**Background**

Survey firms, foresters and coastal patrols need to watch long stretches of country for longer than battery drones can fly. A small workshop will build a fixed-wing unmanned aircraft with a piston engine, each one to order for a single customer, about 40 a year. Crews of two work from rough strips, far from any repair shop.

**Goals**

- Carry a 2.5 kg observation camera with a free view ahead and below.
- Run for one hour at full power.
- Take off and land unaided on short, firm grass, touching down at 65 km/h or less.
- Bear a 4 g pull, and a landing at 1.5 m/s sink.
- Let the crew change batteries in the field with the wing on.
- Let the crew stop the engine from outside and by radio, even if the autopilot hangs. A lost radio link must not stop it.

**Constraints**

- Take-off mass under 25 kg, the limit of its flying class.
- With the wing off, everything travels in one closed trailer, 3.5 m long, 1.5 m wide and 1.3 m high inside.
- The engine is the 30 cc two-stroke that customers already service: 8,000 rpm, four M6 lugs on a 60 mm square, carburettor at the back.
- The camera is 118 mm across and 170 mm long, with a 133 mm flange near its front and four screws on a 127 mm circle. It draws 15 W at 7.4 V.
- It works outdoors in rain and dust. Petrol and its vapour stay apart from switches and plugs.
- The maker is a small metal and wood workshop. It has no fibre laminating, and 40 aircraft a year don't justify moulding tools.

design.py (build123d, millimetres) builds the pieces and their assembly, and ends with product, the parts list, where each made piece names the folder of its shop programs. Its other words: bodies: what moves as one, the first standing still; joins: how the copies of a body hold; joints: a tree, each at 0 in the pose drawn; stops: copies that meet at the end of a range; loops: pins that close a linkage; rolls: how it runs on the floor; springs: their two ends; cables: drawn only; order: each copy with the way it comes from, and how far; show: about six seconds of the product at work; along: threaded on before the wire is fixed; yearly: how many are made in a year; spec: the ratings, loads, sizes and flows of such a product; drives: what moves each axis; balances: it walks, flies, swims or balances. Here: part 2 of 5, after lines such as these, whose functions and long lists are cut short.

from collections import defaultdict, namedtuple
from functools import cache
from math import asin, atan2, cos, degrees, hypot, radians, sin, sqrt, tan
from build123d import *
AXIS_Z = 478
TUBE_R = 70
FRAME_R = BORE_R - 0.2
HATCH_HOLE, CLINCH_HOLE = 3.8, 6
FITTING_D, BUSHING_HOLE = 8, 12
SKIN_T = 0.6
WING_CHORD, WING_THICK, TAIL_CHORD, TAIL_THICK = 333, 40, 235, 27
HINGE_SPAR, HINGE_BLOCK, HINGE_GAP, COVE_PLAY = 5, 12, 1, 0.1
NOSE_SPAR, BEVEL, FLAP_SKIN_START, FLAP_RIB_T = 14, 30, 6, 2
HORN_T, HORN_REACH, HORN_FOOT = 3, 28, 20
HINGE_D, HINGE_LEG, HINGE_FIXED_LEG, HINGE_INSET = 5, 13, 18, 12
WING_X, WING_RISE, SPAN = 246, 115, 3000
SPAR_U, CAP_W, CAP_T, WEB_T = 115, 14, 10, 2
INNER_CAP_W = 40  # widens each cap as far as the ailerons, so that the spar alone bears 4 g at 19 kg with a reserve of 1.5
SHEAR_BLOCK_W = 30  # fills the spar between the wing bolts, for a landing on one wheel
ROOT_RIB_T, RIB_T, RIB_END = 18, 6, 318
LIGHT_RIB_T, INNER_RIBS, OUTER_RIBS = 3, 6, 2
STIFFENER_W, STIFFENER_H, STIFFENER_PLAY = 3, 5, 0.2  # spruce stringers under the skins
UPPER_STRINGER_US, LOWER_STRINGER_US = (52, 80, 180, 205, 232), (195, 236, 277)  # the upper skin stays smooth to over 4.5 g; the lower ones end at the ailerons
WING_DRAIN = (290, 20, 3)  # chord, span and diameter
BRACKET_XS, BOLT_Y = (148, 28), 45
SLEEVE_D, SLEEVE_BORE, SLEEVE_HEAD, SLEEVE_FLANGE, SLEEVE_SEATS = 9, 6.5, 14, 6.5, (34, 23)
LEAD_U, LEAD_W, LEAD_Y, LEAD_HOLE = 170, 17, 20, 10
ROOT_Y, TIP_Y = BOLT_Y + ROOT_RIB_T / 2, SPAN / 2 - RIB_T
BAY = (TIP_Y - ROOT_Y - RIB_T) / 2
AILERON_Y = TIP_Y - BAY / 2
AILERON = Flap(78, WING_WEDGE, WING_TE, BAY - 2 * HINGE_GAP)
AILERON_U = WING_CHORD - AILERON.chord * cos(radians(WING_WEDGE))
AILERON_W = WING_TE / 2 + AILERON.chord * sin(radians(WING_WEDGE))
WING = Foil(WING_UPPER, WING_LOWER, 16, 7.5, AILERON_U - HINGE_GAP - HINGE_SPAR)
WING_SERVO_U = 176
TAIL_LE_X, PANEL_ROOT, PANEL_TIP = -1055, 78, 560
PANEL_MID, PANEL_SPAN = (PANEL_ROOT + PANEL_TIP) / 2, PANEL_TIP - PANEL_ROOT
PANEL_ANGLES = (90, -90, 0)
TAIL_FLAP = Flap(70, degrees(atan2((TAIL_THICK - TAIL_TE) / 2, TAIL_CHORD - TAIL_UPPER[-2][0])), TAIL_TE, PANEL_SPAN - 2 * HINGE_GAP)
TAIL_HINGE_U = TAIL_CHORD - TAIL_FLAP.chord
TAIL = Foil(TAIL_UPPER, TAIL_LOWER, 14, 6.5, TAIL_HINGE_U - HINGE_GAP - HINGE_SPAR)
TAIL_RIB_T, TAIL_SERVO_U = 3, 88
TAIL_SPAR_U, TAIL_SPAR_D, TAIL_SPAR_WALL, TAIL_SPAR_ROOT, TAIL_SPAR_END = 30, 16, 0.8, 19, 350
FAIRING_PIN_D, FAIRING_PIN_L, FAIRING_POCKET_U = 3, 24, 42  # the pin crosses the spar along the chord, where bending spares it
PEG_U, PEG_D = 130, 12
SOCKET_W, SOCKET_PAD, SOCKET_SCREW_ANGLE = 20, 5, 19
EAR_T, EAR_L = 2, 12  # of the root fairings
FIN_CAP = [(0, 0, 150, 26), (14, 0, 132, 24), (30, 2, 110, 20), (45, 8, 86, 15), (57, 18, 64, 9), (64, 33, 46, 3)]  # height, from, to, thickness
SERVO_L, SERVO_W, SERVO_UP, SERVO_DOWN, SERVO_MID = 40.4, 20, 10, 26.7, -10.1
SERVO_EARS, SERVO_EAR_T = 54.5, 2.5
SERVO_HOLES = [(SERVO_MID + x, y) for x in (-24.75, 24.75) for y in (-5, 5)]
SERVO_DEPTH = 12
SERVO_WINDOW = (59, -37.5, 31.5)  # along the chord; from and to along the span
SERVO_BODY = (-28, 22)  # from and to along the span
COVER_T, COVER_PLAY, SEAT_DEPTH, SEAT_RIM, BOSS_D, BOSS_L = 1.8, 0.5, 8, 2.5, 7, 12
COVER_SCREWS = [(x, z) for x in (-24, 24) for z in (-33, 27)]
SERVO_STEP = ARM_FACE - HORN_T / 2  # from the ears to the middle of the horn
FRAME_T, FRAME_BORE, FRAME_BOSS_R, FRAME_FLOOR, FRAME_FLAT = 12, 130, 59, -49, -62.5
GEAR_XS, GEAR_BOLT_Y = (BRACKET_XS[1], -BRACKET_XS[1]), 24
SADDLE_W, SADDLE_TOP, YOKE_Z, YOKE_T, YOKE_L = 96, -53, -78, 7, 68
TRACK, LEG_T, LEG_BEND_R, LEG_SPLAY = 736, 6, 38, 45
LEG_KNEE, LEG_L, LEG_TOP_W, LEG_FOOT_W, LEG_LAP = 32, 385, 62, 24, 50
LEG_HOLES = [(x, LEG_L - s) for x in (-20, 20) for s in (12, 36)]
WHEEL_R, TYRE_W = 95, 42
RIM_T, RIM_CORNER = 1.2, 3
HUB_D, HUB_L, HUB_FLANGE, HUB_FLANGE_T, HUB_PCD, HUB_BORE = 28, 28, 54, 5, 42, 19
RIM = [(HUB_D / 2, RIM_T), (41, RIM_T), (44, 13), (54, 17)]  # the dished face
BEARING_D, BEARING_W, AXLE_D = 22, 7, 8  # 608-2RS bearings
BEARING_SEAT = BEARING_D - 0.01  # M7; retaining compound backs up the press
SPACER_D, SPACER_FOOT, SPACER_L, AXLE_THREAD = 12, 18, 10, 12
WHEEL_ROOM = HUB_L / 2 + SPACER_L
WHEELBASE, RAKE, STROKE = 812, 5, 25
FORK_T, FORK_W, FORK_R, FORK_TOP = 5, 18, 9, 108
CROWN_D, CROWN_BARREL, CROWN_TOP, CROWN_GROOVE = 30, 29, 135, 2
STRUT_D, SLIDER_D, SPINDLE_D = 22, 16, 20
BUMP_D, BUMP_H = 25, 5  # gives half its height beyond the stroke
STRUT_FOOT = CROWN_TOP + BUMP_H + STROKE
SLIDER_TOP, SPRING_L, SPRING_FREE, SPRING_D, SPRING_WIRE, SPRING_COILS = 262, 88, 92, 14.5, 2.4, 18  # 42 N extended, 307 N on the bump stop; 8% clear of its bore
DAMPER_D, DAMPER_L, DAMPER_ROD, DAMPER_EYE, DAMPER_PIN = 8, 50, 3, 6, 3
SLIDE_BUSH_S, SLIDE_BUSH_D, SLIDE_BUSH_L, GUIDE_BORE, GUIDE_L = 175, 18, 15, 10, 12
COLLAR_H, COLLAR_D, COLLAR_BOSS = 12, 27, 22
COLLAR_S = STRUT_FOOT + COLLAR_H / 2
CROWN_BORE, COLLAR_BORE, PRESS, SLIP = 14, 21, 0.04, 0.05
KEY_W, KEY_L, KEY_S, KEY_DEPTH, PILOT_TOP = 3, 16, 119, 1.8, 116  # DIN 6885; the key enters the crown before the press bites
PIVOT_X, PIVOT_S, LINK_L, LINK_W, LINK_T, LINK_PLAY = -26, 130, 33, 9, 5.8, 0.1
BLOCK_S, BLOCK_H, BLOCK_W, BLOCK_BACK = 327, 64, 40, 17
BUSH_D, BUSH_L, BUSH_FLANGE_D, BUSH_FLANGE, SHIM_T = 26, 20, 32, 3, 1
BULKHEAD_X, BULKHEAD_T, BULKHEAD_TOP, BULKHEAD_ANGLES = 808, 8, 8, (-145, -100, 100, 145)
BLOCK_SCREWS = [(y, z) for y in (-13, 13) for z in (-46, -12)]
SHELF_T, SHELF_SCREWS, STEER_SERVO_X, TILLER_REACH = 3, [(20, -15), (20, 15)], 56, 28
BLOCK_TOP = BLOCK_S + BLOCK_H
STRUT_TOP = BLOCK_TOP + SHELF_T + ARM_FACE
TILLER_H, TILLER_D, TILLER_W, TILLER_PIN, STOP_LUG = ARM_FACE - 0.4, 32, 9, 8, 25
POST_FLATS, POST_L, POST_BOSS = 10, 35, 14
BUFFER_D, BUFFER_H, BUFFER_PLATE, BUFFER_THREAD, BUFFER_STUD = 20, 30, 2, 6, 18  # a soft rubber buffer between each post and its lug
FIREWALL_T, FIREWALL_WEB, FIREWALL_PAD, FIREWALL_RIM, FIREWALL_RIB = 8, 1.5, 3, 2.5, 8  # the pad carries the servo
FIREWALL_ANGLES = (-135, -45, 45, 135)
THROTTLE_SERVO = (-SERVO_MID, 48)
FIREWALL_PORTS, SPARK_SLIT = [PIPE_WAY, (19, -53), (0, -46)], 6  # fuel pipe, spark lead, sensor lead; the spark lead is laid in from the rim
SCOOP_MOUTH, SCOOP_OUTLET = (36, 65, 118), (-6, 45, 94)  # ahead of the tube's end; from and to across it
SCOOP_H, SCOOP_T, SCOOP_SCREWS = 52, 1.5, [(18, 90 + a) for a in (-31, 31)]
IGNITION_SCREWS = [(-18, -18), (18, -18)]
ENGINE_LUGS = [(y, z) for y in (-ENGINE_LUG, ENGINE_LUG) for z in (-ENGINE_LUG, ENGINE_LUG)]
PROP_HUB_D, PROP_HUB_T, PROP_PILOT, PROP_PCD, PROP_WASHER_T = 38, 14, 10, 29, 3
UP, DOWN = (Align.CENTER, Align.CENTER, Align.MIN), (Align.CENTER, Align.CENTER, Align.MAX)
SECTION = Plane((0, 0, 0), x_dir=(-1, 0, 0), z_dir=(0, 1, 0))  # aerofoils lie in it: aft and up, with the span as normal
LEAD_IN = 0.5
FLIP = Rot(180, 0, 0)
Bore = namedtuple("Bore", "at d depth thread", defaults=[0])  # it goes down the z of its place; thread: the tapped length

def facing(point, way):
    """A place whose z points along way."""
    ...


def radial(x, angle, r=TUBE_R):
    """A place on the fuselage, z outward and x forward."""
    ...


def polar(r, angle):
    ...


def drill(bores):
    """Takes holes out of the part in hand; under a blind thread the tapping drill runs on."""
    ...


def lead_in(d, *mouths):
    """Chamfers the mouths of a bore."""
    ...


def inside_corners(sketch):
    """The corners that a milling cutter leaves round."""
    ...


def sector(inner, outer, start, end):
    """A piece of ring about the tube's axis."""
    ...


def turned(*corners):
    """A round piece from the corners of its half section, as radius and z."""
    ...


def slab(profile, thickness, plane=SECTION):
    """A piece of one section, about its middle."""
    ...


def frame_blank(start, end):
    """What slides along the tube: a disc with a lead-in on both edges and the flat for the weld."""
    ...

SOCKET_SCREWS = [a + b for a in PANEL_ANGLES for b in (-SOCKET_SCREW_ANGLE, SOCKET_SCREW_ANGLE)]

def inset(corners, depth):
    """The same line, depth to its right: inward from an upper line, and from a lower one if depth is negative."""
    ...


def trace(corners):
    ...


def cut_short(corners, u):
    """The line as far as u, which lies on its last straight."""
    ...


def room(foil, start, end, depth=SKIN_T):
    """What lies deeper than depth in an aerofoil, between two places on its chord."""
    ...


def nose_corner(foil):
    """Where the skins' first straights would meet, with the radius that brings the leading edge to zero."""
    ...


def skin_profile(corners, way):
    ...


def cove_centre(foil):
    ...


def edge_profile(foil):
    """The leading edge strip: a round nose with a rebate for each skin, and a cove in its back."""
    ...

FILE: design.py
def nosed_rib(foil, end):
    """A rib whose round nose is glued into the cove of the leading edge, and shuts it."""
    with BuildSketch() as rib:
        add(room(foil, foil.edge, end))
        with Locations(cove_centre(foil)):
            Circle(foil.cove - COVE_PLAY)
    return rib.sketch


def spaced(start, end, count):
    """So many places, evenly between two."""
    return [start + (end - start) * k / (count + 1) for k in range(1, count + 1)]


def hinge_spar_profile(foil):
    return room(foil, foil.hinge_spar, foil.hinge_spar + HINGE_SPAR)


def hinge_stations(flap):
    return [k * (flap.span / 2 - HINGE_INSET) for k in (-1, 0, 1)]


def hinge_spar_holes(foil, flap, height):
    return [Bore(facing((-foil.hinge_spar - HINGE_SPAR, y, height), (-1, 0, 0)), HINGE_D, HINGE_SPAR + 2) for y in hinge_stations(flap)]


def hinge_spar(foil, flap, height):
    with BuildPart() as spar:
        add(slab(hinge_spar_profile(foil), flap.span + 2 * HINGE_GAP))
        drill(hinge_spar_holes(foil, flap, height))
    return spar.part


def hinge_block_hole(foil, height):
    return Bore(facing((-foil.hinge_spar, 0, height), (-1, 0, 0)), HINGE_D, HINGE_BLOCK + 2)


def hinge_block(foil, height, length):
    """Backs the hinge spar from skin to skin, and takes the leg of a hinge point."""
    with BuildPart() as block:
        add(slab(room(foil, foil.hinge_spar - HINGE_BLOCK, foil.hinge_spar), length))
        drill([hinge_block_hole(foil, height)])
    return block.part


def servo_window(u, middle, side):
    """Where the skin is open over a servo: chord and span of its middle, and its size."""
    width, start, end = SERVO_WINDOW
    return u + SERVO_MID, middle + side * ((start + end) / 2 - SERVO_STEP), width, end - start


def cut_servo_window(window):
    u, y, width, length = window
    with BuildPart() as cutter:
        with BuildSketch(Plane.XY.offset(2)):
            with Locations((-u, y)):
                RectangleRounded(width, length, 2)
        extrude(amount=-25)
    return cutter.part


def on_skin(depth):
    """A plane so far inside the skin's outer face, with the chord as x, the span as y and its normal outward."""
    return Plane.XZ.offset(SERVO_DEPTH - depth)


def cover_holes(d, depth):
    return [Bore(facing((x, -SERVO_DEPTH, z), (0, -1, 0)), d, depth) for x, z in COVER_SCREWS]


@cache
def make_servo_frame():
    """A cover, flush in the skin, with the servo on its side between two posts; it comes out from outside with the servo."""
    (width, start, end), (low, high) = SERVO_WINDOW, SERVO_BODY
    outer, gap = width - 2 * COVER_PLAY, SERVO_L + 0.8
    with BuildPart() as frame:
        for length, inside, first, last in ((SEAT_DEPTH, SERVO_EARS + 0.7, low, high), (SERVO_DEPTH + SERVO_W / 2 - 1, gap, -BOSS_L, 0)):  # ribs, then posts
            with Locations((0, -SERVO_DEPTH, first)):
                Box(outer, length, last - first, align=(Align.CENTER, Align.MIN, Align.MIN))
                Box(inside, length, last - first, align=(Align.CENTER, Align.MIN, Align.MIN), mode=Mode.SUBTRACT)
        with BuildSketch(on_skin(0)):
            with Locations((0, (start + end) / 2)):
                RectangleRounded(outer, end - start - 2 * COVER_PLAY, 2)
            for opening_w, first in ((gap, -SERVO_DOWN), (gap + 7, SERVO_UP)):  # over the servo's flank, and for its arm
                with Locations((0, first)):
                    Rectangle(opening_w, high - first, align=(Align.CENTER, Align.MIN), mode=Mode.SUBTRACT)
        extrude(amount=-COVER_T)
        drill([*cover_holes(3.4, COVER_T), *[Bore(Pos(x - SERVO_MID, y, 0), 2.2, BOSS_L) for x, y in SERVO_HOLES]])
    return frame.part


@cache
def make_servo_seat():
    """Bonded inside the skin round its window and between two ribs; the servo frame is screwed to its four bosses."""
    (width, start, end), (low, high) = SERVO_WINDOW, SERVO_BODY
    with BuildPart() as seat:
        with BuildSketch(on_skin(SKIN_T)):
            with Locations((0, (start + end) / 2)):
                RectangleRounded(width + 2 * SEAT_RIM, end - start + 2 * SEAT_RIM, 3)
                Rectangle(width, end - start, mode=Mode.SUBTRACT)
        extrude(amount=-SEAT_DEPTH)
        with BuildSketch(on_skin(COVER_T)):
            for first, last in ((start, low - COVER_PLAY), (high + COVER_PLAY, end)):
                with Locations((0, first)):
                    Rectangle(width, last - first, align=(Align.CENTER, Align.MIN))
        extrude(amount=-COVER_T)
        with BuildSketch(on_skin(COVER_T)):
            with Locations(*COVER_SCREWS):
                Circle(BOSS_D / 2)
        extrude(amount=-BOSS_L)
        drill(cover_holes(2.2, COVER_T + BOSS_L))
    return seat.part


# ---- Control surfaces


def flap_half(flap, aft):
    """Half the thickness under the skins, so far behind the hinge."""
    return flap.te / 2 + (flap.chord - aft) * tan(radians(flap.wedge)) - SKIN_T / cos(radians(flap.wedge))


def wedge_corners(flap):
    ends = (NOSE_SPAR, flap.chord - 4)
    return [(a, flap_half(flap, a)) for a in ends] + [(a, -flap_half(flap, a)) for a in reversed(ends)]


def wedge_profile(flap):
    with BuildSketch() as wedge:
        Polygon(*reversed(wedge_corners(flap)), align=None)
    return wedge.sketch


def flap_core(flap):
    """A solid foam wedge."""
    return slab(wedge_profile(flap), flap_core_length(flap))


def nose_spar_profile(flap):
    """Its two bevels are the hard stops of the surface."""
    shoulder = flap_half(flap, 0) / (1 / tan(radians(BEVEL)) + tan(radians(flap.wedge)))
    half = [(shoulder, flap_half(flap, shoulder)), (NOSE_SPAR, flap_half(flap, NOSE_SPAR))]
    with BuildSketch() as spar:
        Polygon((0, 0), *[(a, -w) for a, w in half], *reversed(half), align=None)
        fillet(spar.vertices().sort_by(Axis.X)[:3], 1.5)
    return spar.sketch


def nose_spar_holes(flap):
    return [Bore(facing((-NOSE_SPAR, y, 0), (-1, 0, 0)), HINGE_D, NOSE_SPAR + 2) for y in hinge_stations(flap)]


def nose_spar(flap):
    with BuildPart() as spar:
        add(slab(nose_spar_profile(flap), flap.span))
        drill(nose_spar_holes(flap))
    return spar.part


def flap_core_length(flap):
    return (flap.span - HORN_T) / 2 - FLAP_RIB_T


def flap_skin(flap, slotted):
    """A flat skin with its origin on the inner face, at the front edge."""
    with BuildPart() as skin:
        with BuildSketch():
            Rectangle((flap.chord - FLAP_SKIN_START) / cos(radians(flap.wedge)), flap.span, align=(Align.MAX, Align.CENTER))
            if slotted:
                Rectangle(NOSE_SPAR + HORN_FOOT - FLAP_SKIN_START + 1, HORN_T + 0.4, align=(Align.MAX, Align.CENTER), mode=Mode.SUBTRACT)
        extrude(amount=SKIN_T)
    return skin.part


HORN_HOLE = Bore(facing((0, HORN_T / 2, -HORN_REACH), (0, 1, 0)), 3, HORN_T + 2, HORN_T + 2)


def horn(flap):
    """A rib between the two cores that reaches out through the skin; its eye lies square under the hinge."""
    front, tail, tail_low, front_low = wedge_corners(flap)
    heel = NOSE_SPAR + HORN_FOOT
    with BuildSketch() as plate:
        Polygon(front, (NOSE_SPAR, front_low[1] - 2), (-2, 3.5 - HORN_REACH), (2, -3.5 - HORN_REACH), (heel, -flap_half(flap, heel) - 2),
                (heel, -flap_half(flap, heel)), tail_low, tail, align=None)
        with Locations((0, -HORN_REACH)):
            Circle(4.5)
    with BuildPart() as piece:
        add(slab(plate.sketch, HORN_T))
        drill([HORN_HOLE])
    return piece.part


@cache
def make_aileron_spar():
    return nose_spar(AILERON)


@cache
def make_aileron_core():
    return flap_core(AILERON)


@cache
def make_aileron_rib():
    return slab(wedge_profile(AILERON), FLAP_RIB_T)


@cache
def make_aileron_skin():
    return flap_skin(AILERON, False)


@cache
def make_aileron_slotted_skin():
    return flap_skin(AILERON, True)


@cache
def make_aileron_horn():
    return horn(AILERON)


@cache
def make_tail_flap_spar():
    return nose_spar(TAIL_FLAP)


@cache
def make_tail_flap_core():
    return flap_core(TAIL_FLAP)


@cache
def make_tail_flap_rib():
    return slab(wedge_profile(TAIL_FLAP), FLAP_RIB_T)


@cache
def make_tail_flap_skin():
    return flap_skin(TAIL_FLAP, False)


@cache
def make_tail_flap_slotted_skin():
    return flap_skin(TAIL_FLAP, True)


@cache
def make_tail_flap_horn():
    return horn(TAIL_FLAP)


# ---- Wing

SPAR_FRONT, SPAR_BACK = SPAR_U - CAP_W / 2, SPAR_U + CAP_W / 2
INNER_CAP_BACK, INNER_CAP_L = SPAR_BACK + INNER_CAP_W, 2 * (TIP_Y - BAY)
CAP_WS = (SKIN_T + CAP_T / 2, WING_THICK - SKIN_T - CAP_T / 2)
BOLT_US = [WING_X - x for x in BRACKET_XS]
WING_NOTCH = (AILERON_U - HINGE_GAP, TIP_Y - BAY, TIP_Y)  # behind this, from and to
WEB_FRONT, WING_BLOCK_L = SPAR_FRONT - WEB_T, 2 * (HINGE_INSET + HINGE_GAP)
SHEAR_BLOCK_L, SHEAR_BLOCK_H = BOLT_Y - (ROOT_RIB_T + RIB_T) / 2, CAP_WS[1] - CAP_WS[0] - CAP_T


def wing_skin_holes(upper):
    """Chord, span and diameter."""
    if upper:
        return [(u, BOLT_Y, SLEEVE_HEAD + 0.2) for u in BOLT_US]
    return [*[(u, BOLT_Y, SLEEVE_D + 0.5) for u in BOLT_US], (LEAD_U, LEAD_Y, LEAD_HOLE), WING_DRAIN]


def wing_skin(upper, side):
    with BuildPart() as skin:
        with BuildSketch(SECTION):
            add(skin_profile(WING.upper, 1) if upper else skin_profile(WING.lower, -1))
        extrude(amount=SPAN / 2, dir=(0, side, 0))
        u, start, end = WING_NOTCH
        with Locations((-u, side * (start + end) / 2, 0)):
            Box(100, end - start, 100, align=(Align.MAX, Align.CENTER, Align.CENTER), mode=Mode.SUBTRACT)
        drill(Bore(Pos(-u, side * y, 50), d, 60) for u, y, d in wing_skin_holes(upper))
        if not upper:
            add(cut_servo_window(servo_window(WING_SERVO_U, side * AILERON_Y, side)), mode=Mode.SUBTRACT)
    return skin.part


def make_left_upper_wing_skin():
    return wing_skin(True, 1)


def make_right_upper_wing_skin():
    return wing_skin(True, -1)


def make_left_lower_wing_skin():
    return wing_skin(False, 1)


def make_right_lower_wing_skin():
    return wing_skin(False, -1)


def make_wing_leading_edge():
    return slab(edge_profile(WING), SPAN)


@cache
def make_spar_cap():
    with BuildPart() as cap:
        Box(CAP_W, 2 * TIP_Y, CAP_T)
    return cap.part


def inner_cap(w):
    """Bonded edge to edge behind a spar cap, and planed to the skin."""
    with BuildSketch() as strip:
        add(room(WING, SPAR_BACK, INNER_CAP_BACK))
        with Locations((SPAR_BACK, w)):
            Rectangle(4 * INNER_CAP_W, CAP_T, mode=Mode.INTERSECT)
    return slab(strip.sketch, INNER_CAP_L)


def make_lower_inner_cap():
    return inner_cap(CAP_WS[0])


def make_upper_inner_cap():
    return inner_cap(CAP_WS[1])


@cache
def make_spar_web():
    """From skin to skin, lapped on the front of both caps."""
    with BuildPart() as web:
        Box(WEB_T, BAY, WING_THICK - 2 * SKIN_T)
    return web.part


@cache
def make_shear_block():
    with BuildPart() as block:
        Box(SHEAR_BLOCK_W, SHEAR_BLOCK_L, SHEAR_BLOCK_H)
    return block.part


def under_upper_skin(u):
    """A place on the inner face of the upper skin, with y inward."""
    ends = room(WING, u - STIFFENER_W / 2, u + STIFFENER_W / 2).vertices().group_by(Axis.X)
    front, back = (Vector(end.sort_by(Axis.Y)[-1]) for end in (ends[0], ends[-1]))
    return Location((front + back) / 2, degrees(atan2(front.Y - back.Y, front.X - back.X)))


UPPER_STRINGER_SEATS, LOWER_STRINGER_SEATS = [under_upper_skin(u) for u in UPPER_STRINGER_US], [Pos(u, SKIN_T) for u in LOWER_STRINGER_US]


@cache
def make_skin_stringer(length):
    with BuildPart() as stringer:
        Box(STIFFENER_W, STIFFENER_H, length)
    return stringer.part


def stringer_notches(seats, routed=False):
    with BuildSketch() as notches, Locations(*seats):
        if routed:  # as wide and as round as the cutter leaves them
            SlotCenterToCenter(2 * STIFFENER_H - 2, 4.4, rotation=90)
        else:
            Rectangle(STIFFENER_W + STIFFENER_PLAY, 2 * STIFFENER_H + STIFFENER_PLAY)
    return notches.sketch


def wing_rib_profile(routed):
    """Notched for the spar caps and the stringers, with a way for the lead."""
    notch, wide = (SPAR_FRONT + INNER_CAP_BACK) / 2, CAP_W + INNER_CAP_W
    with BuildSketch() as rib:
        add(room(WING, WING.edge, RIB_END))
        for w, way in zip(CAP_WS, (-1, 1)):
            with Locations((notch, w + way * 5)):
                Rectangle(wide + 0.5, CAP_T + 10, mode=Mode.SUBTRACT)
            if routed:  # reliefs for the cutter
                with Locations(*[(notch + k * (wide / 2 - 1.15), w - way * (CAP_T / 2 - 1.4)) for k in (-1, 1)]):
                    Circle(2.2, mode=Mode.SUBTRACT)
        add(stringer_notches(UPPER_STRINGER_SEATS + LOWER_STRINGER_SEATS, routed), mode=Mode.SUBTRACT)
        with Locations((LEAD_U + 8, LEAD_W)):  # clear of the inner caps
            SlotOverall(28, 16, mode=Mode.SUBTRACT)
        with Locations((55, 19)):
            SlotOverall(54, 18, mode=Mode.SUBTRACT)
    return rib.sketch


ROOT_RIB_HOLES = [Bore(Pos(-u, 0, w + SLEEVE_FLANGE), d, depth) for u, w in zip(BOLT_US, SLEEVE_SEATS)
                  for d, depth in ((SLEEVE_HEAD + 0.2, SLEEVE_FLANGE), (SLEEVE_D + 0.1, w + SLEEVE_FLANGE + 3))]


@cache
def make_root_rib():
    """The bolt sleeves are potted in its counterbores, and the skin is glued on it all round them, so that no rain gets in."""
    with BuildPart() as rib:
        add(slab(wing_rib_profile(routed=True), ROOT_RIB_T))
        drill(ROOT_RIB_HOLES)
    return rib.part


@cache
def make_wing_rib():
    return slab(wing_rib_profile(routed=False), RIB_T)


@cache
def make_wing_tip_rib():
    return slab(nosed_rib(WING, WING_CHORD - 4), RIB_T)


@cache
def make_nose_rib():
    with BuildSketch() as rib:
        add(room(WING, WING.edge, WEB_FRONT))
        add(wing_rib_profile(routed=False), mode=Mode.INTERSECT)
    return slab(rib.sketch, LIGHT_RIB_T)


@cache
def make_inner_rib():
    """Its tongue reaches between the caps to the web."""
    with BuildSketch() as rib:
        add(room(WING, SPAR_FRONT, RIB_END))
        add(wing_rib_profile(routed=False), mode=Mode.INTERSECT)
    return slab(rib.sketch, LIGHT_RIB_T)


@cache
def make_outer_rib():
    """From the web to the hinge spar; two of them carry the servo's seat."""
    with BuildSketch() as rib:
        add(room(WING, SPAR_FRONT, WING.hinge_spar))
        with Locations(*[(SPAR_U - 1, w + way * 5) for w, way in zip(CAP_WS, (-1, 1))]):
            Rectangle(CAP_W + 2, CAP_T + 10, mode=Mode.SUBTRACT)
        add(stringer_notches(UPPER_STRINGER_SEATS), mode=Mode.SUBTRACT)
        with Locations((WING_SERVO_U + 4, LEAD_W - 3)):
            SlotOverall(70, 14, mode=Mode.SUBTRACT)
    return slab(rib.sketch, LIGHT_RIB_T)


def make_wing_trailing_edge():
    """Closes the wing between the ailerons."""
    return slab(room(WING, RIB_END, WING_CHORD - 2), INNER_CAP_L)


@cache
def make_wing_hinge_block():
    return hinge_block(WING, AILERON_W, WING_BLOCK_L)


@cache
def make_wing_hinge_spar():
    return hinge_spar(WING, AILERON, AILERON_W)


def sleeve(seat):
    """Takes the bolt's load through the wing; origin under its flange."""
    return turned((SLEEVE_BORE / 2, -seat), (SLEEVE_D / 2 - 0.4, -seat), (SLEEVE_D / 2, 0.4 - seat), (SLEEVE_D / 2, 0), (SLEEVE_HEAD / 2, 0),
                  (SLEEVE_HEAD / 2, SLEEVE_FLANGE - 0.5), (SLEEVE_HEAD / 2 - 0.5, SLEEVE_FLANGE), (SLEEVE_BORE / 2, SLEEVE_FLANGE))


@cache
def make_front_wing_sleeve():
    return sleeve(SLEEVE_SEATS[0])


@cache
def make_rear_wing_sleeve():
    return sleeve(SLEEVE_SEATS[1])


# ---- Tail

TAIL_SKIN_END = TAIL_HINGE_U - HINGE_GAP
TAIL_BLOCK_L = 2 * (HINGE_INSET + HINGE_GAP - TAIL_RIB_T)
TAIL_SPAR_SEAT = (TAIL_SPAR_U, 0, TAIL_SPAR_D + 0.2)


def tail_skin(side):
    """The lower skin; side says which way is outboard of its servo window, and 0 leaves it closed."""
    with BuildPart() as skin:
        add(slab(skin_profile(cut_short(TAIL.lower, TAIL_SKIN_END), -1), PANEL_SPAN))
        if side:
            add(cut_servo_window(servo_window(TAIL_SERVO_U, 0, side)), mode=Mode.SUBTRACT)
    return skin.part


@cache
def make_tail_skin():
    return tail_skin(0)


@cache
def make_left_tail_servo_skin():
    return tail_skin(1)


@cache
def make_right_tail_servo_skin():
    return tail_skin(-1)


@cache
def make_tail_hinge_block():
    return hinge_block(TAIL, 0, TAIL_BLOCK_L)


@cache
def make_tail_leading_edge():
    return slab(edge_profile(TAIL), PANEL_SPAN)


@cache
def make_tail_hinge_spar():
    return hinge_spar(TAIL, TAIL_FLAP, 0)


@cache
def make_tail_tip_rib():
    return slab(nosed_rib(TAIL, TAIL.hinge_spar), TAIL_RIB_T)


@cache
def make_tail_rib():
    with BuildSketch() as rib:
        add(nosed_rib(TAIL, TAIL.hinge_spar))
        with Locations(TAIL_SPAR_SEAT[:2]):
            Circle(TAIL_SPAR_SEAT[2] / 2, mode=Mode.SUBTRACT)
        with Locations((76, 0)):
            SlotOverall(62, 15, mode=Mode.SUBTRACT)
        with Locations((PEG_U, 0)):
            SlotOverall(30, 11, mode=Mode.SUBTRACT)
    return slab(rib.sketch, TAIL_RIB_T)


FAIRING_PIN_S, FAIRING_PIN_HOLE = (TUBE_R + PANEL_ROOT) / 2, FAIRING_PIN_D + 0.2
TAIL_SPAR_HOLE = Bore(facing((TAIL_SPAR_D / 2, 0, FAIRING_PIN_S), (1, 0, 0)), FAIRING_PIN_HOLE, TAIL_SPAR_D + 2)


@cache
def make_tail_spar():
    with BuildPart() as spar:
        with BuildSketch(Plane.XY.offset(TAIL_SPAR_ROOT)):
            Circle(TAIL_SPAR_D / 2)
            Circle(TAIL_SPAR_D / 2 - TAIL_SPAR_WALL, mode=Mode.SUBTRACT)
        extrude(amount=TAIL_SPAR_END - TAIL_SPAR_ROOT)
        drill([TAIL_SPAR_HOLE])
    return spar.part


@cache
def make_root_fairing():
    """Flares from the panel onto the tube; it is pinned to the spar, two ears hold it on the socket, and a hollow peg sets the incidence and leads the servo's wire in."""
    with BuildSketch() as outline:
        with BuildLine():
            trace([*reversed(TAIL.upper[1:]), nose_corner(TAIL), *TAIL.lower[1:]])
            Line(TAIL.upper[-1][:2], TAIL.lower[-1][:2])
        make_face()
    flared = lambda s, k: SECTION.offset(s) * outline.faces()[0].transform_geometry(Matrix([[1 + k / 6, 0, 0, -k * 20], [0, 1 + k, 0, 0], [0, 0, 1, 0], [0, 0, 0, 1]]))
    with BuildPart() as fairing:
        add(Solid.make_loft([flared(TUBE_R - 4, 0.25).outer_wire(), flared(PANEL_ROOT, 0).outer_wire()], ruled=True))
        for start, end in ((FAIRING_POCKET_U, PEG_U - 10), (PEG_U + 10, 205)):
            with BuildSketch(SECTION):
                add(room(TAIL, start, end, 2))
            extrude(amount=PANEL_ROOT + 1, dir=(0, 1, 0), mode=Mode.SUBTRACT)
        with BuildSketch(Plane.YZ.offset(-TAIL_SPAR_U)):
            add(sector(TUBE_R - 1, TUBE_R + EAR_T, 90 - SOCKET_SCREW_ANGLE - 5, 90 + SOCKET_SCREW_ANGLE + 5))
        extrude(amount=EAR_L / 2, both=True)
        Cylinder(TUBE_R, 600, rotation=(0, 90, 0), mode=Mode.SUBTRACT)
        drill(Bore(radial(-TAIL_SPAR_U, 90 + side * SOCKET_SCREW_ANGLE, TUBE_R + EAR_T), 4.8, EAR_T + 1) for side in (-1, 1))
        with Locations(facing((-PEG_U, TUBE_R + 2, 0), (0, 1, 0))):
            Cylinder(PEG_D / 2, 9, align=DOWN)
        drill(Bore(facing((-u, PANEL_ROOT, 0), (0, 1, 0)), d, 20) for u, d in ((TAIL_SPAR_U, TAIL_SPAR_D + 0.3), (PEG_U, PEG_D - 3)))
        drill([Bore(facing((-FAIRING_POCKET_U, FAIRING_PIN_S, 0), (-1, 0, 0)), FAIRING_PIN_HOLE, FAIRING_PIN_L)])
    return fairing.part


def make_fin_cap():
    """A hollow tip on the fin, ahead of the rudder; origin on the leading edge."""
    def body(rows, wall):
        with BuildPart() as cap:
            for height, start, end, thick in rows:
                a, b, half = start + 1.5 * wall, end - 6 * wall, thick / 2 - wall
                side = [(b, 0.25 * half), (a + 0.7 * (b - a), 0.85 * half), (a + 0.35 * (b - a), half), (a + 0.1 * (b - a), 0.72 * half)]
                with BuildSketch(Plane.XY.offset(height)):
                    with BuildLine():
                        line = Spline(*[(-u, w) for u, w in side], (-a, 0), *[(-u, -w) for u, w in reversed(side)])
                        Line(line @ 0, line @ 1)
                    make_face()
            loft()
        return cap.part

    with BuildPart() as cap:
        add(body(FIN_CAP, 0))
        add(Pos(0, 0, -0.5) * body(FIN_CAP[:-1], 1.6), mode=Mode.SUBTRACT)
    return cap.part


SOCKET_HOLES = [Bore(radial(0, a, FRAME_R), 4, SOCKET_PAD + 2, SOCKET_PAD + 2) for a in SOCKET_SCREWS]
SOCKET_BORES = [Bore(radial(0, a, FRAME_R), TAIL_SPAR_D + 0.1, FRAME_R + 1) for a in PANEL_ANGLES]


def make_tail_socket():
    """Three arms, one for each tail spar, with pads bonded and screwed to the tube; loom and fuel pipe pass under it."""
    with BuildSketch() as spider:
        Rectangle(2 * FRAME_R - SOCKET_PAD, SOCKET_W)
        Rectangle(SOCKET_W, FRAME_R - SOCKET_PAD / 2, align=(Align.CENTER, Align.MIN))
        for a in PANEL_ANGLES:
            add(sector(FRAME_R - SOCKET_PAD, FRAME_R, a - SOCKET_SCREW_ANGLE - 5, a + SOCKET_SCREW_ANGLE + 5))
        fillet(inside_corners(spider), 4.5)
    with BuildPart() as socket:
        add(slab(spider.sketch, SOCKET_W, Plane.YZ))
        add(frame_blank(-SOCKET_W / 2 - LEAD_IN, SOCKET_W / 2), mode=Mode.INTERSECT)
        drill(SOCKET_HOLES + SOCKET_BORES)
    return socket.part


# ---- Engine mount; the firewall's origin is on its aft face

FIREWALL_TAPS = [Bore(radial(FIREWALL_T / 2, a, FRAME_R), 4, 11, 8) for a in FIREWALL_ANGLES]
FIREWALL_HOLES = [
    *[Bore(facing((FIREWALL_T, y, z), (1, 0, 0)), BUSHING_HOLE, FIREWALL_T) for y, z in FIREWALL_PORTS],
    *[Bore(facing((FIREWALL_T, y, z), (1, 0, 0)), 5.5, FIREWALL_T) for y, z in ENGINE_LUGS],
    *[Bore(facing((FIREWALL_T, y, z), (1, 0, 0)), 3, FIREWALL_T, FIREWALL_T) for y, z in IGNITION_SCREWS],
    *[Bore(facing((FIREWALL_PAD, THROTTLE_SERVO[0] + x, THROTTLE_SERVO[1] + y), (1, 0, 0)), 3, FIREWALL_PAD, FIREWALL_PAD) for x, y in SERVO_HOLES],
]
SPARK_ANGLE = degrees(atan2(*FIREWALL_PORTS[1]))


def firewall_pockets():
    """Four, between two crossed ribs with a boss for each engine mount; the top one comes last."""
    with BuildSketch() as ribs:
        Circle(FRAME_R)
        Circle(FRAME_R - FIREWALL_RIM, mode=Mode.SUBTRACT)
        for angle in (-45, 45):
            Rectangle(2 * FRAME_R - FIREWALL_RIM, FIREWALL_RIB, rotation=angle)
        with Locations(*ENGINE_LUGS):
            Circle(POST_BOSS / 2)
        fillet(inside_corners(ribs), 4.5)
    return ShapeList(Face(wire) for wire in ribs.face().inner_wires()).sort_by(Axis.Y)


def make_firewall():
    pockets = firewall_pockets()
    with BuildPart() as firewall:
        add(frame_blank(-LEAD_IN, FIREWALL_T))
        split(bisect_by=Plane.YZ)
        for pocket in pockets:
            with BuildSketch(Plane.YZ.offset(FIREWALL_PAD if pocket is pockets[-1] else FIREWALL_WEB)):
                add(pocket)
            extrude(amount=FIREWALL_T, dir=(1, 0, 0), mode=Mode.SUBTRACT)
        with BuildSketch(Plane.YZ):
            with Locations((THROTTLE_SERVO[0] + SERVO_MID, THROTTLE_SERVO[1])):
                RectangleRounded(SERVO_L + 1.6, SERVO_W + 1.6, 2.2)
            with Locations(Location(FIREWALL_PORTS[1], -SPARK_ANGLE)):
                Rectangle(SPARK_SLIT, 20, align=(Align.CENTER, Align.MIN))
        extrude(amount=FIREWALL_T, dir=(1, 0, 0), mode=Mode.SUBTRACT)
        drill(FIREWALL_HOLES + FIREWALL_TAPS)
    return firewall.part


def make_cooling_scoop():
    """Takes air from beside the tube and turns it through all the cylinder's fins; origin on the tube's end."""
    def passage(wall):
        (x0, inner0, outer0), (x1, inner1, outer1) = SCOOP_MOUTH, SCOOP_OUTLET
        with BuildSketch() as plan:
            Polygon((x0, inner0 + wall), (x0, outer0 - wall), (x1, outer1 - wall), (x1, inner1 + wall), align=None)
        return slab(plan.sketch, SCOOP_H + 2 * (SCOOP_T - wall), Plane.XY)

    with BuildPart() as scoop:
        add(passage(0))
        for x, angle in SCOOP_SCREWS:
            with Locations((x, 0, 0)):
                add(slab(sector(TUBE_R, TUBE_R + EAR_T, angle - 9, angle + 9), 28, Plane.YZ))
        add(passage(SCOOP_T), mode=Mode.SUBTRACT)
        drill(Bore(radial(x, angle, TUBE_R + EAR_T), 3.4, EAR_T + 1) for x, angle in SCOOP_SCREWS)
    return scoop.part


POST_HOLES = [Bore(Pos(0, 0, POST_L), BUFFER_THREAD, BUFFER_STUD + 5, BUFFER_STUD + 2), Bore(FLIP, 5, 14, 10)]


@cache
def make_engine_post():
    """Hexagonal, for a spanner; it is screwed hard to the firewall and takes a buffer's stud."""
    with BuildPart() as post:
        with BuildSketch():
            RegularPolygon(POST_FLATS / 2, 6, major_radius=False)
        extrude(amount=POST_L)
        drill(POST_HOLES)
    return post.part


def prop_holes():
    return [polar(PROP_PCD / 2, a) for a in range(45, 360, 90)]

def make_propeller_washer():
    with BuildSketch() as washer:
        Circle(PROP_HUB_D / 2 + 1)
        Circle(PROP_PILOT / 2 + 0.15, mode=Mode.SUBTRACT)
        with Locations(*prop_holes()):
            Circle(2.25, mode=Mode.SUBTRACT)
    return slab(washer.sketch, PROP_WASHER_T, Plane.YZ)


# ---- Main gear

LEG_FACE_Y = TRACK / 2 - WHEEL_ROOM
LEG_FOOT = Pos(0, LEG_FACE_Y, WHEEL_R - AXIS_Z)  # the left leg's origin, seen from the tube's axis
LEG_SLOPE = Location((0, 0, LEG_KNEE), (-LEG_SPLAY, 0, 180))  # its outer face: y up the leg from the knee, z outward
LEG_BEND = (LEG_BEND_R + LEG_T) * tan(radians(LEG_SPLAY / 2))  # from the knee to each end of the bend
LEG_OUTLINE = [(LEG_FOOT_W / 2, LEG_BEND), (LEG_FOOT_W / 2, LEG_BEND + 10), (LEG_TOP_W / 2, LEG_L - LEG_LAP), (LEG_TOP_W / 2, LEG_L)]
LEG_AXLE_HOLE = Bore(facing((0, 0, 0), (0, 1, 0)), AXLE_D, LEG_T + 3)
SADDLE_HOLES = [Bore(facing((0, side * GEAR_BOLT_Y, YOKE_Z), (0, 0, -1)), 6.6, 18) for side in (-1, 1)]
LEG_SEATS = [Rot(0, 0, turn) * LEG_FOOT * LEG_SLOPE * Pos(x, s, 0) for turn in (0, 180) for x, s in LEG_HOLES]
YOKE_HOLES = [
    *[Bore(Pos(x, side * GEAR_BOLT_Y, YOKE_Z), 6.6, YOKE_T + 3) for x in GEAR_XS for side in (-1, 1)],
    *[Bore(seat * Pos(0, 0, -LEG_T), 5, YOKE_T + 2, YOKE_T + 2) for seat in LEG_SEATS],
]


@cache
def make_gear_saddle():
    with BuildSketch() as saddle:
        with Locations((0, YOKE_Z)):
            Rectangle(SADDLE_W, SADDLE_TOP - YOKE_Z, align=(Align.CENTER, Align.MIN))
        Circle(TUBE_R, mode=Mode.SUBTRACT)
    with BuildPart() as piece:
        add(slab(saddle.sketch, FRAME_T, Plane.YZ))
        drill(SADDLE_HOLES)
    return piece.part


def make_gear_yoke():
    """A flat top under the saddles, and a sloping flange under each leg."""
    def under_leg(s, depth):
        point = (LEG_FOOT * LEG_SLOPE * Pos(0, s, -depth)).position
        return point.Y, point.Z

    rise = lambda point, z: (point[0] - (z - point[1]) * tan(radians(LEG_SPLAY)), z)
    top, bottom = under_leg(LEG_L - LEG_LAP, LEG_T), under_leg(LEG_L - LEG_LAP, LEG_T + YOKE_T)
    half = [rise(top, YOKE_Z), top, bottom, rise(bottom, YOKE_Z - YOKE_T)]
    with BuildSketch() as yoke:
        Polygon(*[(-y, z) for y, z in half], *reversed(half), align=None)
        fillet(inside_corners(yoke), 14)
    with BuildPart() as piece:
        add(slab(yoke.sketch, YOKE_L, Plane.YZ))
        drill(YOKE_HOLES)
    return piece.part


@cache
def make_main_leg():
    """A tapered leaf that is the gear's spring; origin on its outer face, on the axle."""
    # drawn unloaded and rigid: it gives 10 under the aircraft's weight and 60 in a hard landing
    with BuildPart() as leg:
        with BuildSketch(Plane.XZ):
            Circle(LEG_FOOT_W / 2)
            Rectangle(LEG_FOOT_W, LEG_KNEE - LEG_BEND, align=(Align.CENTER, Align.MIN))
        extrude(amount=LEG_T)
        with BuildSketch(Plane.XY.offset(LEG_KNEE - LEG_BEND)):
            Rectangle(LEG_FOOT_W, LEG_T, align=(Align.CENTER, Align.MAX))
        revolve(axis=Axis((0, -LEG_T - LEG_BEND_R, LEG_KNEE - LEG_BEND), (1, 0, 0)), revolution_arc=LEG_SPLAY)
        with BuildSketch(Plane(LEG_SLOPE)) as blade:
            Polygon(*LEG_OUTLINE, *[(-x, s) for x, s in reversed(LEG_OUTLINE)], align=None)
            fillet(blade.vertices().group_by(Axis.Y)[-1], 6)
            with Locations(*LEG_HOLES):
                Circle(2.9, mode=Mode.SUBTRACT)
        extrude(amount=-LEG_T)
        drill([LEG_AXLE_HOLE])
    return leg.part


# ---- Wheels

RIM_BOLTS = [polar(HUB_PCD / 2, a) for a in range(0, 360, 72)]
RIM_HOLES = [Bore(Pos(x, y, RIM_T), 4.5, RIM_T + 2) for x, y in RIM_BOLTS]
HUB_HOLES = [Bore(facing((x, y, -RIM_T - HUB_FLANGE_T), (0, 0, -1)), 4, HUB_FLANGE_T + 2, HUB_FLANGE_T + 2) for x, y in RIM_BOLTS]
RIM_LINE = [(r, z, RIM_CORNER) for r, z in RIM]


def rim_outside():
    """The tyre's side of the sheet: its first corner wraps round the dish, its second is the lip's root."""
    line = inset(RIM_LINE, RIM_T)
    return [(r, z, RIM_CORNER + way * RIM_T) for (r, z, _), way in zip(line, (0, 1, -1, 0))]


@cache
def make_rim_half():
    with BuildPart() as rim:
        with BuildSketch(Plane.XZ):
            with BuildLine():
                trace(RIM_LINE)
                trace(rim_outside())
                for k in (0, -1):
                    Line(RIM_LINE[k][:2], rim_outside()[k][:2])
            make_face()
        revolve(axis=Axis.Z)
        drill(RIM_HOLES)
    return rim.part


@cache
def make_wheel_hub():
    end, r, seat, back = HUB_L / 2, HUB_D / 2 - 0.1, BEARING_SEAT / 2, -RIM_T - HUB_FLANGE_T
    bore = [(seat + 0.4, end), (seat, end - 0.4), (seat, end - BEARING_W), (HUB_BORE / 2, end - BEARING_W)]
    with BuildPart() as hub:
        add(turned(*bore, *[(x, -z) for x, z in reversed(bore)], (r - 0.5, -end), (r, 0.5 - end), (r, back), (HUB_FLANGE / 2, back),
                   (HUB_FLANGE / 2, -RIM_T), (r, -RIM_T), (r, end - 0.5), (r - 0.5, end)))
        drill(HUB_HOLES)
    return hub.part


SPACER_BORE, INNER_SPACER_L = AXLE_D + 0.2, HUB_L - 2 * BEARING_W


@cache
def make_wheel_spacer():
    """Its wide foot lies on the leg and takes the wheel's moment."""
    return turned((SPACER_BORE / 2, 0), (SPACER_FOOT / 2, 0), (SPACER_FOOT / 2, 2), (SPACER_D / 2, SPACER_L - 3), (SPACER_D / 2, SPACER_L), (SPACER_BORE / 2, SPACER_L))


@cache
def make_bearing_spacer():
    return ring(SPACER_BORE, SPACER_D, INNER_SPACER_L)


MAIN_GRIP, NOSE_GRIP = HUB_L + SPACER_L + LEG_T, 2 * (WHEEL_ROOM + FORK_T)
AXLE_HEAD, AXLE_HEAD_T, AXLE_PLAY = 10, 4, 0.02


def axle_line(grip):
    """From the threaded tip to the head, as radius and z: the full shank passes the leg, and the thread's relief begins in the washer."""
    shoulder, r, root = -grip - 0.5, (AXLE_D - AXLE_PLAY) / 2, AXLE_D / 2 - 0.85
    tip = shoulder - AXLE_THREAD
    return [(root, tip), (AXLE_D / 2, tip + 0.85), (AXLE_D / 2, shoulder - 2), (root, shoulder - 2), (root, shoulder), (r, shoulder), (r, 0)]


def axle(grip):
    with BuildPart() as pin:
        add(turned((0, axle_line(grip)[0][1]), *axle_line(grip), (0, 0)))
        with BuildSketch():
            RegularPolygon(AXLE_HEAD / 2, 6, major_radius=False)
        extrude(amount=AXLE_HEAD_T)
    return pin.part


@cache
def make_main_axle():
    return axle(MAIN_GRIP)


def make_nose_axle():
    return axle(NOSE_GRIP)


# ---- Nose gear, with its origin on the axle and z up the strut

STRUT = Location((WHEELBASE, 0, WHEEL_R), (0, -RAKE, 0))
FUSELAGE = Pos(0, 0, AXIS_Z)
FORK_HOLES = [Bore(facing((0, side * (WHEEL_ROOM + FORK_T), 0), (0, side, 0)), AXLE_D, FORK_T + 3) for side in (-1, 1)]
FORK_SCREW_HOLE = Bore(Pos(0, 0, FORK_TOP), 6.6, FORK_T + 3)
SPRING_SEAT, SPRING_BORE, SLIDE_END = SLIDER_TOP + SPRING_L, 15.7, SLIDER_TOP + STROKE + 5
SLIDER_FOOT = FORK_TOP + 0.5  # short of the fork, so that the screw clamps the crown
SLIDER_NECK = SLIDE_BUSH_S + SLIDE_BUSH_L + 4  # above it the slider is relieved, so that only bush and guide bear
RELIEF_BORE, RELIEF_END, EYE_BORE = SLIDER_D + 1, SLIDER_NECK + STROKE + 5, 7
STRUT_SHOULDER = BLOCK_S - BUSH_FLANGE - SHIM_T
TILLER_S, DAMPER_PIN_S = STRUT_TOP - TILLER_PIN, SPRING_SEAT + DAMPER_EYE
SPINDLE_R, COLLAR_TOP = SPINDLE_D / 2 - 0.02, COLLAR_S + COLLAR_H / 2
DOG_D, DOG_L = 3.5, 6
STRUT_HOLES = [Bore(facing((STRUT_D / 2, 0, COLLAR_S), (1, 0, 0)), DOG_D + 0.2, 6), Bore(facing((SPINDLE_D / 2, 0, TILLER_S), (1, 0, 0)), 4.1, SPINDLE_D + 2)]
DAMPER_PIN_HOLE = Bore(facing((0, SPINDLE_D / 2, DAMPER_PIN_S), (0, 1, 0)), DAMPER_PIN, SPINDLE_D + 2)
SLIDER_R, SLIDER_THREAD, DAMPER_THREAD, KEYWAY_W, KEYWAY_FLOOR = SLIDER_D / 2 - 0.02, 14, 10, 5, 5.5


def make_fork():
    outer = WHEEL_ROOM + FORK_T
    with BuildPart() as fork:
        with BuildSketch(Plane.YZ):
            with Locations((0, FORK_TOP)):
                RectangleRounded(2 * outer, 2 * FORK_TOP, FORK_R + FORK_T, align=(Align.CENTER, Align.MAX))
            with Locations((0, FORK_TOP - FORK_T)):
                RectangleRounded(2 * WHEEL_ROOM, 2 * FORK_TOP, FORK_R, align=(Align.CENTER, Align.MAX), mode=Mode.SUBTRACT)
            with Locations((0, -FORK_W / 2)):
                Rectangle(4 * outer, 2 * FORK_TOP, align=(Align.CENTER, Align.MAX), mode=Mode.SUBTRACT)
        extrude(amount=FORK_W / 2, both=True)
        drill([*FORK_HOLES, FORK_SCREW_HOLE])
    return fork.part


def make_strut():
    """Bored from its foot for the bush, the slider's guide and the spring, and from its top for the damper's eye."""
    seat, bush_end = (COLLAR_BORE - SLIP) / 2, SLIDE_BUSH_S + SLIDE_BUSH_L
    outside = [(SPINDLE_R - LEAD_IN, STRUT_TOP), (SPINDLE_R, STRUT_TOP - LEAD_IN), (SPINDLE_R, STRUT_SHOULDER), (STRUT_D / 2, STRUT_SHOULDER),
               (STRUT_D / 2, COLLAR_TOP), (seat, COLLAR_TOP), (seat, STRUT_FOOT + 0.3), (seat - 0.3, STRUT_FOOT)]
    steps = [(SLIDE_BUSH_D, STRUT_FOOT + 0.3, bush_end), (RELIEF_BORE, bush_end, RELIEF_END), (SLIDER_D, RELIEF_END, SLIDE_END),
             (SPRING_BORE, SLIDE_END, SPRING_SEAT), (EYE_BORE, SPRING_SEAT, STRUT_TOP)]
    with BuildPart() as strut:
        add(turned(*outside, (SLIDE_BUSH_D / 2 + 0.3, STRUT_FOOT), *[(d / 2, s) for d, *ends in steps for s in ends]))
        drill([*STRUT_HOLES, DAMPER_PIN_HOLE])
    return strut.part


KEY_FLOOR = CROWN_BORE / 2 - KEY_DEPTH
CROWN_KEYWAY = KEY_FLOOR + KEY_W + 0.2


def make_slider():
    """The stop screw runs in its keyway and ends the stroke downward; the keyway is 5 degrees wider to each side, so that the torque links alone fix the turn."""
    r, seat, pilot, spigot, travel = SLIDER_R, (CROWN_BORE + PRESS) / 2, (CROWN_BORE - SLIP) / 2, GUIDE_BORE / 2 + PRESS, STROKE + BUMP_H / 2 + 1
    with BuildPart() as slider:
        add(turned((0, SLIDER_FOOT), (pilot - LEAD_IN, SLIDER_FOOT), (pilot, SLIDER_FOOT + LEAD_IN), (pilot, PILOT_TOP), (seat, PILOT_TOP + LEAD_IN), (seat, CROWN_TOP), (r, CROWN_TOP),
                   (r, SLIDER_NECK), (r - 1, SLIDER_NECK + 4), (r - 1, SLIDER_TOP - GUIDE_L), (spigot, SLIDER_TOP - GUIDE_L),
                   (spigot, SLIDER_TOP - LEAD_IN), (spigot - LEAD_IN, SLIDER_TOP), (0, SLIDER_TOP)))
        drill([Bore(facing((0, 0, SLIDER_FOOT), (0, 0, -1)), 6, SLIDER_THREAD + 4, SLIDER_THREAD), Bore(Pos(0, 0, SLIDER_TOP), 4, DAMPER_THREAD + 3, DAMPER_THREAD)])
        for floor, middle, length, width in ((KEYWAY_FLOOR, COLLAR_S - (KEYWAY_W - DOG_D + travel) / 2, travel + KEYWAY_W, KEYWAY_W), (KEY_FLOOR, KEY_S, KEY_L, KEY_W)):
            with BuildSketch(Plane.YZ.offset(floor)):
                with Locations((0, middle)):
                    SlotOverall(length, width, rotation=90)
            extrude(amount=5, mode=Mode.SUBTRACT)
    return slider.part


def make_slider_guide():
    """Pressed on the slider's top; it runs in the strut's bore and seats the spring."""
    r = SLIDER_D / 2 - 0.05
    return turned((GUIDE_BORE / 2, 0), (r, 0), (r, GUIDE_L - 0.7), (r - 0.7, GUIDE_L), (GUIDE_BORE / 2, GUIDE_L))


def make_strut_spring():
    return turned((SPRING_D / 2 - SPRING_WIRE, 0), (SPRING_D / 2, 0), (SPRING_D / 2, SPRING_L), (SPRING_D / 2 - SPRING_WIRE, SPRING_L))


LUG_L = 5 - PIVOT_X
CROWN_HOLES = [Bore(facing((PIVOT_X, LINK_T + LINK_PLAY, PIVOT_S), (0, 1, 0)), 4.05, LINK_T + 2)]
COLLAR_HOLES = [Bore(facing((PIVOT_X, 0, COLLAR_S), (0, 1, 0)), 3, 8, 8), Bore(facing((COLLAR_BOSS, 0, COLLAR_S), (1, 0, 0)), 5, 14, 14)]


def make_crown():
    """Pressed on the slider and clocked by a key; its groove keys the fork, its lug takes the lower torque link."""
    with BuildSketch() as head:
        Circle(CROWN_D / 2)
        with Locations((0, LINK_PLAY)):
            Rectangle(LUG_L, LINK_T, align=(Align.MAX, Align.MIN))
        fillet(inside_corners(head), 3.5)
    with BuildPart() as crown:
        with BuildSketch(Plane.XY.offset(CROWN_TOP)):
            add(head.sketch)
        extrude(amount=2 * (CROWN_TOP - PIVOT_S), dir=(0, 0, -1))
        with Locations((0, 0, CROWN_TOP)):
            Cylinder(CROWN_BARREL / 2, CROWN_TOP - FORK_TOP + CROWN_GROOVE, align=DOWN)
        with Locations((0, 0, FORK_TOP)):
            Box(FORK_W + 0.6, 2 * CROWN_D, CROWN_GROOVE, align=DOWN, mode=Mode.SUBTRACT)
        drill([Bore(Pos(0, 0, CROWN_TOP), CROWN_BORE, 40), *CROWN_HOLES])
        with Locations((0, 0, CROWN_TOP)):
            Box(CROWN_KEYWAY, KEY_W, CROWN_TOP - FORK_TOP, align=(Align.MIN, Align.CENTER, Align.MAX), mode=Mode.SUBTRACT)
        lead_in(CROWN_BORE, (0, 0, CROWN_TOP))
    return crown.part


def make_collar():
    """A lug for the upper torque link, a boss for the stop screw. It slips on the strut's foot with retaining compound, and the screw's point clocks it before that cures."""
    with BuildPart() as piece:
        with BuildSketch(Plane.XY.offset(COLLAR_S)) as collar:
            Circle(COLLAR_D / 2)
            Rectangle(LUG_L, 6, align=(Align.MAX, Align.MAX))
            Rectangle(COLLAR_BOSS, 11, align=(Align.MIN, Align.CENTER))
            fillet(inside_corners(collar), 3.5)
            Circle(COLLAR_BORE / 2, mode=Mode.SUBTRACT)
        extrude(amount=COLLAR_H / 2, both=True)
        drill(COLLAR_HOLES)
        lead_in(COLLAR_BORE, (0, 0, COLLAR_TOP))
    return piece.part


TORQUE_LINK_HOLES = [Bore(Pos(0, 0, LINK_T), 4.05, LINK_T), Bore(Pos(LINK_L, 0, LINK_T), 3, LINK_T, LINK_T)]


@cache
def make_torque_link():
    """Two alike: each turns on a shoulder screw at one end and holds the next at the other."""
    with BuildPart() as link:
        with BuildSketch():
            with Locations((LINK_L / 2, 0)):
                SlotCenterToCenter(LINK_L, LINK_W)
        extrude(amount=LINK_T)
        drill(TORQUE_LINK_HOLES)
    return link.part


BULKHEAD_FACE = STRUT.inverse() * FUSELAGE * Pos(BULKHEAD_X, 0, 0)
BLOCK_HOLES = [
    *[Bore(BULKHEAD_FACE * facing((0, y, z), (1, 0, 0)), 5, 13, 10) for y, z in BLOCK_SCREWS],
    *[Bore(Pos(x, y, BLOCK_TOP), 4, 11, 8) for x, y in SHELF_SCREWS],
]


def make_steering_block():
    """Holds the strut's two bushes in one bore; its front face leans by the rake."""
    front = lambda s: (BULKHEAD_X - WHEELBASE + s * sin(radians(RAKE))) / cos(radians(RAKE))
    with BuildSketch() as side:
        Polygon((-BLOCK_BACK, BLOCK_S), (front(BLOCK_S), BLOCK_S), (front(BLOCK_TOP), BLOCK_TOP), (-BLOCK_BACK, BLOCK_TOP), align=None)
    with BuildPart() as block:
        add(slab(side.sketch, BLOCK_W, Plane.XZ))
        drill([Bore(Pos(0, 0, BLOCK_TOP), BUSH_D, BLOCK_H), *BLOCK_HOLES])
        lead_in(BUSH_D, Pos(0, 0, BLOCK_TOP), Pos(0, 0, BLOCK_S) * FLIP)
    return block.part


BULKHEAD_HOLES = [Bore(facing((BULKHEAD_T, y, z), (1, 0, 0)), 5.5, BULKHEAD_T) for y, z in BLOCK_SCREWS]
BULKHEAD_TAPS = [Bore(radial(BULKHEAD_T / 2, a, FRAME_R), 4, 11, 8) for a in BULKHEAD_ANGLES]


def make_bulkhead():
    with BuildPart() as bulkhead:
        add(frame_blank(0, BULKHEAD_T))
        with BuildSketch(Plane.YZ):
            with Locations((0, BULKHEAD_TOP)):
                Rectangle(200, 100, align=(Align.CENTER, Align.MIN))
            with Locations((-38, -18), (38, -18)):
                Circle(16)
        extrude(amount=BULKHEAD_T, dir=(1, 0, 0), mode=Mode.SUBTRACT)
        drill(BULKHEAD_HOLES + BULKHEAD_TAPS)
    return bulkhead.part


SHELF_SERVO = Location((STEER_SERVO_X, 0, SHELF_T), (0, 0, -90))
SHELF_HOLES = [Bore(SHELF_SERVO * Pos(x, y, 0), 3, SHELF_T + 2, SHELF_T + 2) for x, y in SERVO_HOLES]


def make_servo_shelf():
    """Reaches forward over the bulkhead; the heads of its two screws are the steering's stops."""
    root = SHELF_SCREWS[0][0] - 6
    with BuildPart() as shelf:
        with BuildSketch():
            with Locations((root, 0)):
                RectangleRounded(STEER_SERVO_X - root, BLOCK_W + 2, 3, align=(Align.MIN, Align.CENTER))
            Circle(BUSH_FLANGE_D / 2 + 1, mode=Mode.SUBTRACT)
            with Locations((STEER_SERVO_X, -SERVO_MID)):
                RectangleRounded(SERVO_W + 10, SERVO_EARS + 8, 3)
                RectangleRounded(SERVO_W + 0.8, SERVO_L + 0.8, 1, mode=Mode.SUBTRACT)
            with Locations(*SHELF_SCREWS):
                Circle(2.25, mode=Mode.SUBTRACT)
        extrude(amount=SHELF_T)
        drill(SHELF_HOLES)
    return shelf.part


TILLER_FLAT = 14.5
TILLER_HOLES = [Bore(facing((-TILLER_FLAT, 0, TILLER_S), (-1, 0, 0)), 4.1, 7), Bore(facing((TILLER_FLAT, 0, TILLER_S), (1, 0, 0)), 4, 7, 7)]
TILLER_EYE = Bore(Pos(0, TILLER_REACH, STRUT_TOP), 3, 5, 5)


def make_steering_arm():
    """Cross-screwed to the strut's top; the leg hangs from it in flight. Its two lugs meet the stops."""
    with BuildPart() as arm:
        with BuildSketch(Plane.XY.offset(STRUT_TOP)) as hub:
            Circle(TILLER_D / 2)
            Rectangle(2 * TILLER_FLAT, TILLER_D, mode=Mode.INTERSECT)
            Rectangle(TILLER_W, 2 * STOP_LUG)
            fillet(inside_corners(hub), 3.5)
        extrude(amount=TILLER_H, dir=(0, 0, -1))
        with BuildSketch(Plane.XY.offset(STRUT_TOP)):
            with Locations((0, TILLER_REACH / 2)):
                SlotCenterToCenter(TILLER_REACH, TILLER_W, rotation=90)
        extrude(amount=TILLER_EYE.depth, dir=(0, 0, -1))
        drill([Bore(Pos(0, 0, STRUT_TOP), SPINDLE_D, TILLER_H), TILLER_EYE, *TILLER_HOLES])
        lead_in(SPINDLE_D, Pos(0, 0, STRUT_TOP - TILLER_H) * FLIP)
    return arm.part


# ---- Bought parts

SCREW_HEADS = {  # diameter, height, key
    "ISO7380": {3: (5.7, 1.65, 2), 4: (7.6, 2.2, 2.5), 5: (9.5, 2.75, 3), 6: (10.5, 3.3, 4)},
    "ISO4762": {4: (7, 4, 3), 5: (8.5, 5, 4), 6: (10, 6, 5)},
    "TAPPING": {2.9: (5.5, 2.4, 2)},
}


@cache
def make_screw(norm, d, length):
    head, high, key = SCREW_HEADS[norm][d]
    point = (0.3, 0.8 * d) if norm == "TAPPING" else (0.38 * d, 0.12 * d)
    with BuildPart() as screw:
        with BuildSketch(Plane.XZ):
            with BuildLine():
                Polyline((0.6 * key, high), (0, high), (0, -length), (point[0], -length), (d / 2, point[1] - length), (d / 2, 0), (head / 2, 0))
                if norm == "ISO4762":
                    Polyline((head / 2, 0), (head / 2, 0.9 * high), (0.45 * head, high), (0.6 * key, high))
                else:
                    Line((head / 2, 0), (head / 2, 0.2 * high))
                    RadiusArc((head / 2, 0.2 * high), (0.6 * key, high), -0.6 * head)
            make_face()
        revolve(axis=Axis.Z)
        with BuildSketch(Plane.XY.offset(high)):
            RegularPolygon(key / 2, 6, major_radius=False)
        extrude(amount=-0.55 * high, mode=Mode.SUBTRACT)
    return screw.part


def ring(bore, outside, height):
    return turned((bore / 2, 0), (outside / 2, 0), (outside / 2, height), (bore / 2, height))


def hexagon(flats, height, bore):
    with BuildPart() as piece:
        with BuildSketch():
            RegularPolygon(flats / 2, 6, major_radius=False)
            Circle(bore / 2, mode=Mode.SUBTRACT)
        extrude(amount=height)
    return piece.part


WASHER_T = 1.6


@cache
def make_washer():
    return ring(8.4, 16, WASHER_T)


LOCK_NUTS = {3: (5.5, 2.4, 4), 6: (10, 5.2, 7), 8: (13, 6.8, 9.2)}  # across flats, height of the hexagon and in all


@cache
def make_lock_nut(d):
    flats, thread_end, height = LOCK_NUTS[d]
    with BuildPart() as nut:
        add(hexagon(flats, thread_end, d))
        add(turned((d / 2, thread_end), (0.47 * flats, thread_end), (0.4 * flats, height), (d / 2, height)))
    return nut.part


@cache
def make_jam_nut():
    return hexagon(5.5, 2.4, 3)


CLINCH_H = 3.5


@cache
def make_clinch_nut():
    """With a nylon insert; origin on the shoulder that seats on the sheet, shank along z."""
    r = (CLINCH_HOLE + PRESS) / 2
    return turned((1.5, 1.4), (1.5, -CLINCH_H), (2.8, -CLINCH_H), (2.8, -1.5), (3.5, -1.5), (3.5, 0), (r, 0), (r, 1.4))


@cache
def make_rod(length):
    return turned((0, 0), (0, -length), (1.5, -length), (1.5, 0))


@cache
def make_shoulder_screw():
    """4 x 6 with an M3 thread; origin on the shoulder's end."""
    with BuildPart() as screw:
        add(turned((0, 9), (0, -7), (1.5, -7), (1.5, -1.5), (1.1, -1.5), (1.1, 0), (2, 0), (2, 6), (3.5, 6), (3.5, 8.7), (3.2, 9)))
        with BuildSketch(Plane.XY.offset(9)):
            RegularPolygon(1, 6, major_radius=False)
        extrude(amount=-1.5, mode=Mode.SUBTRACT)
    return screw.part


@cache
def make_bearing_inner_ring():
    return ring(AXLE_D, 12.5, BEARING_W)
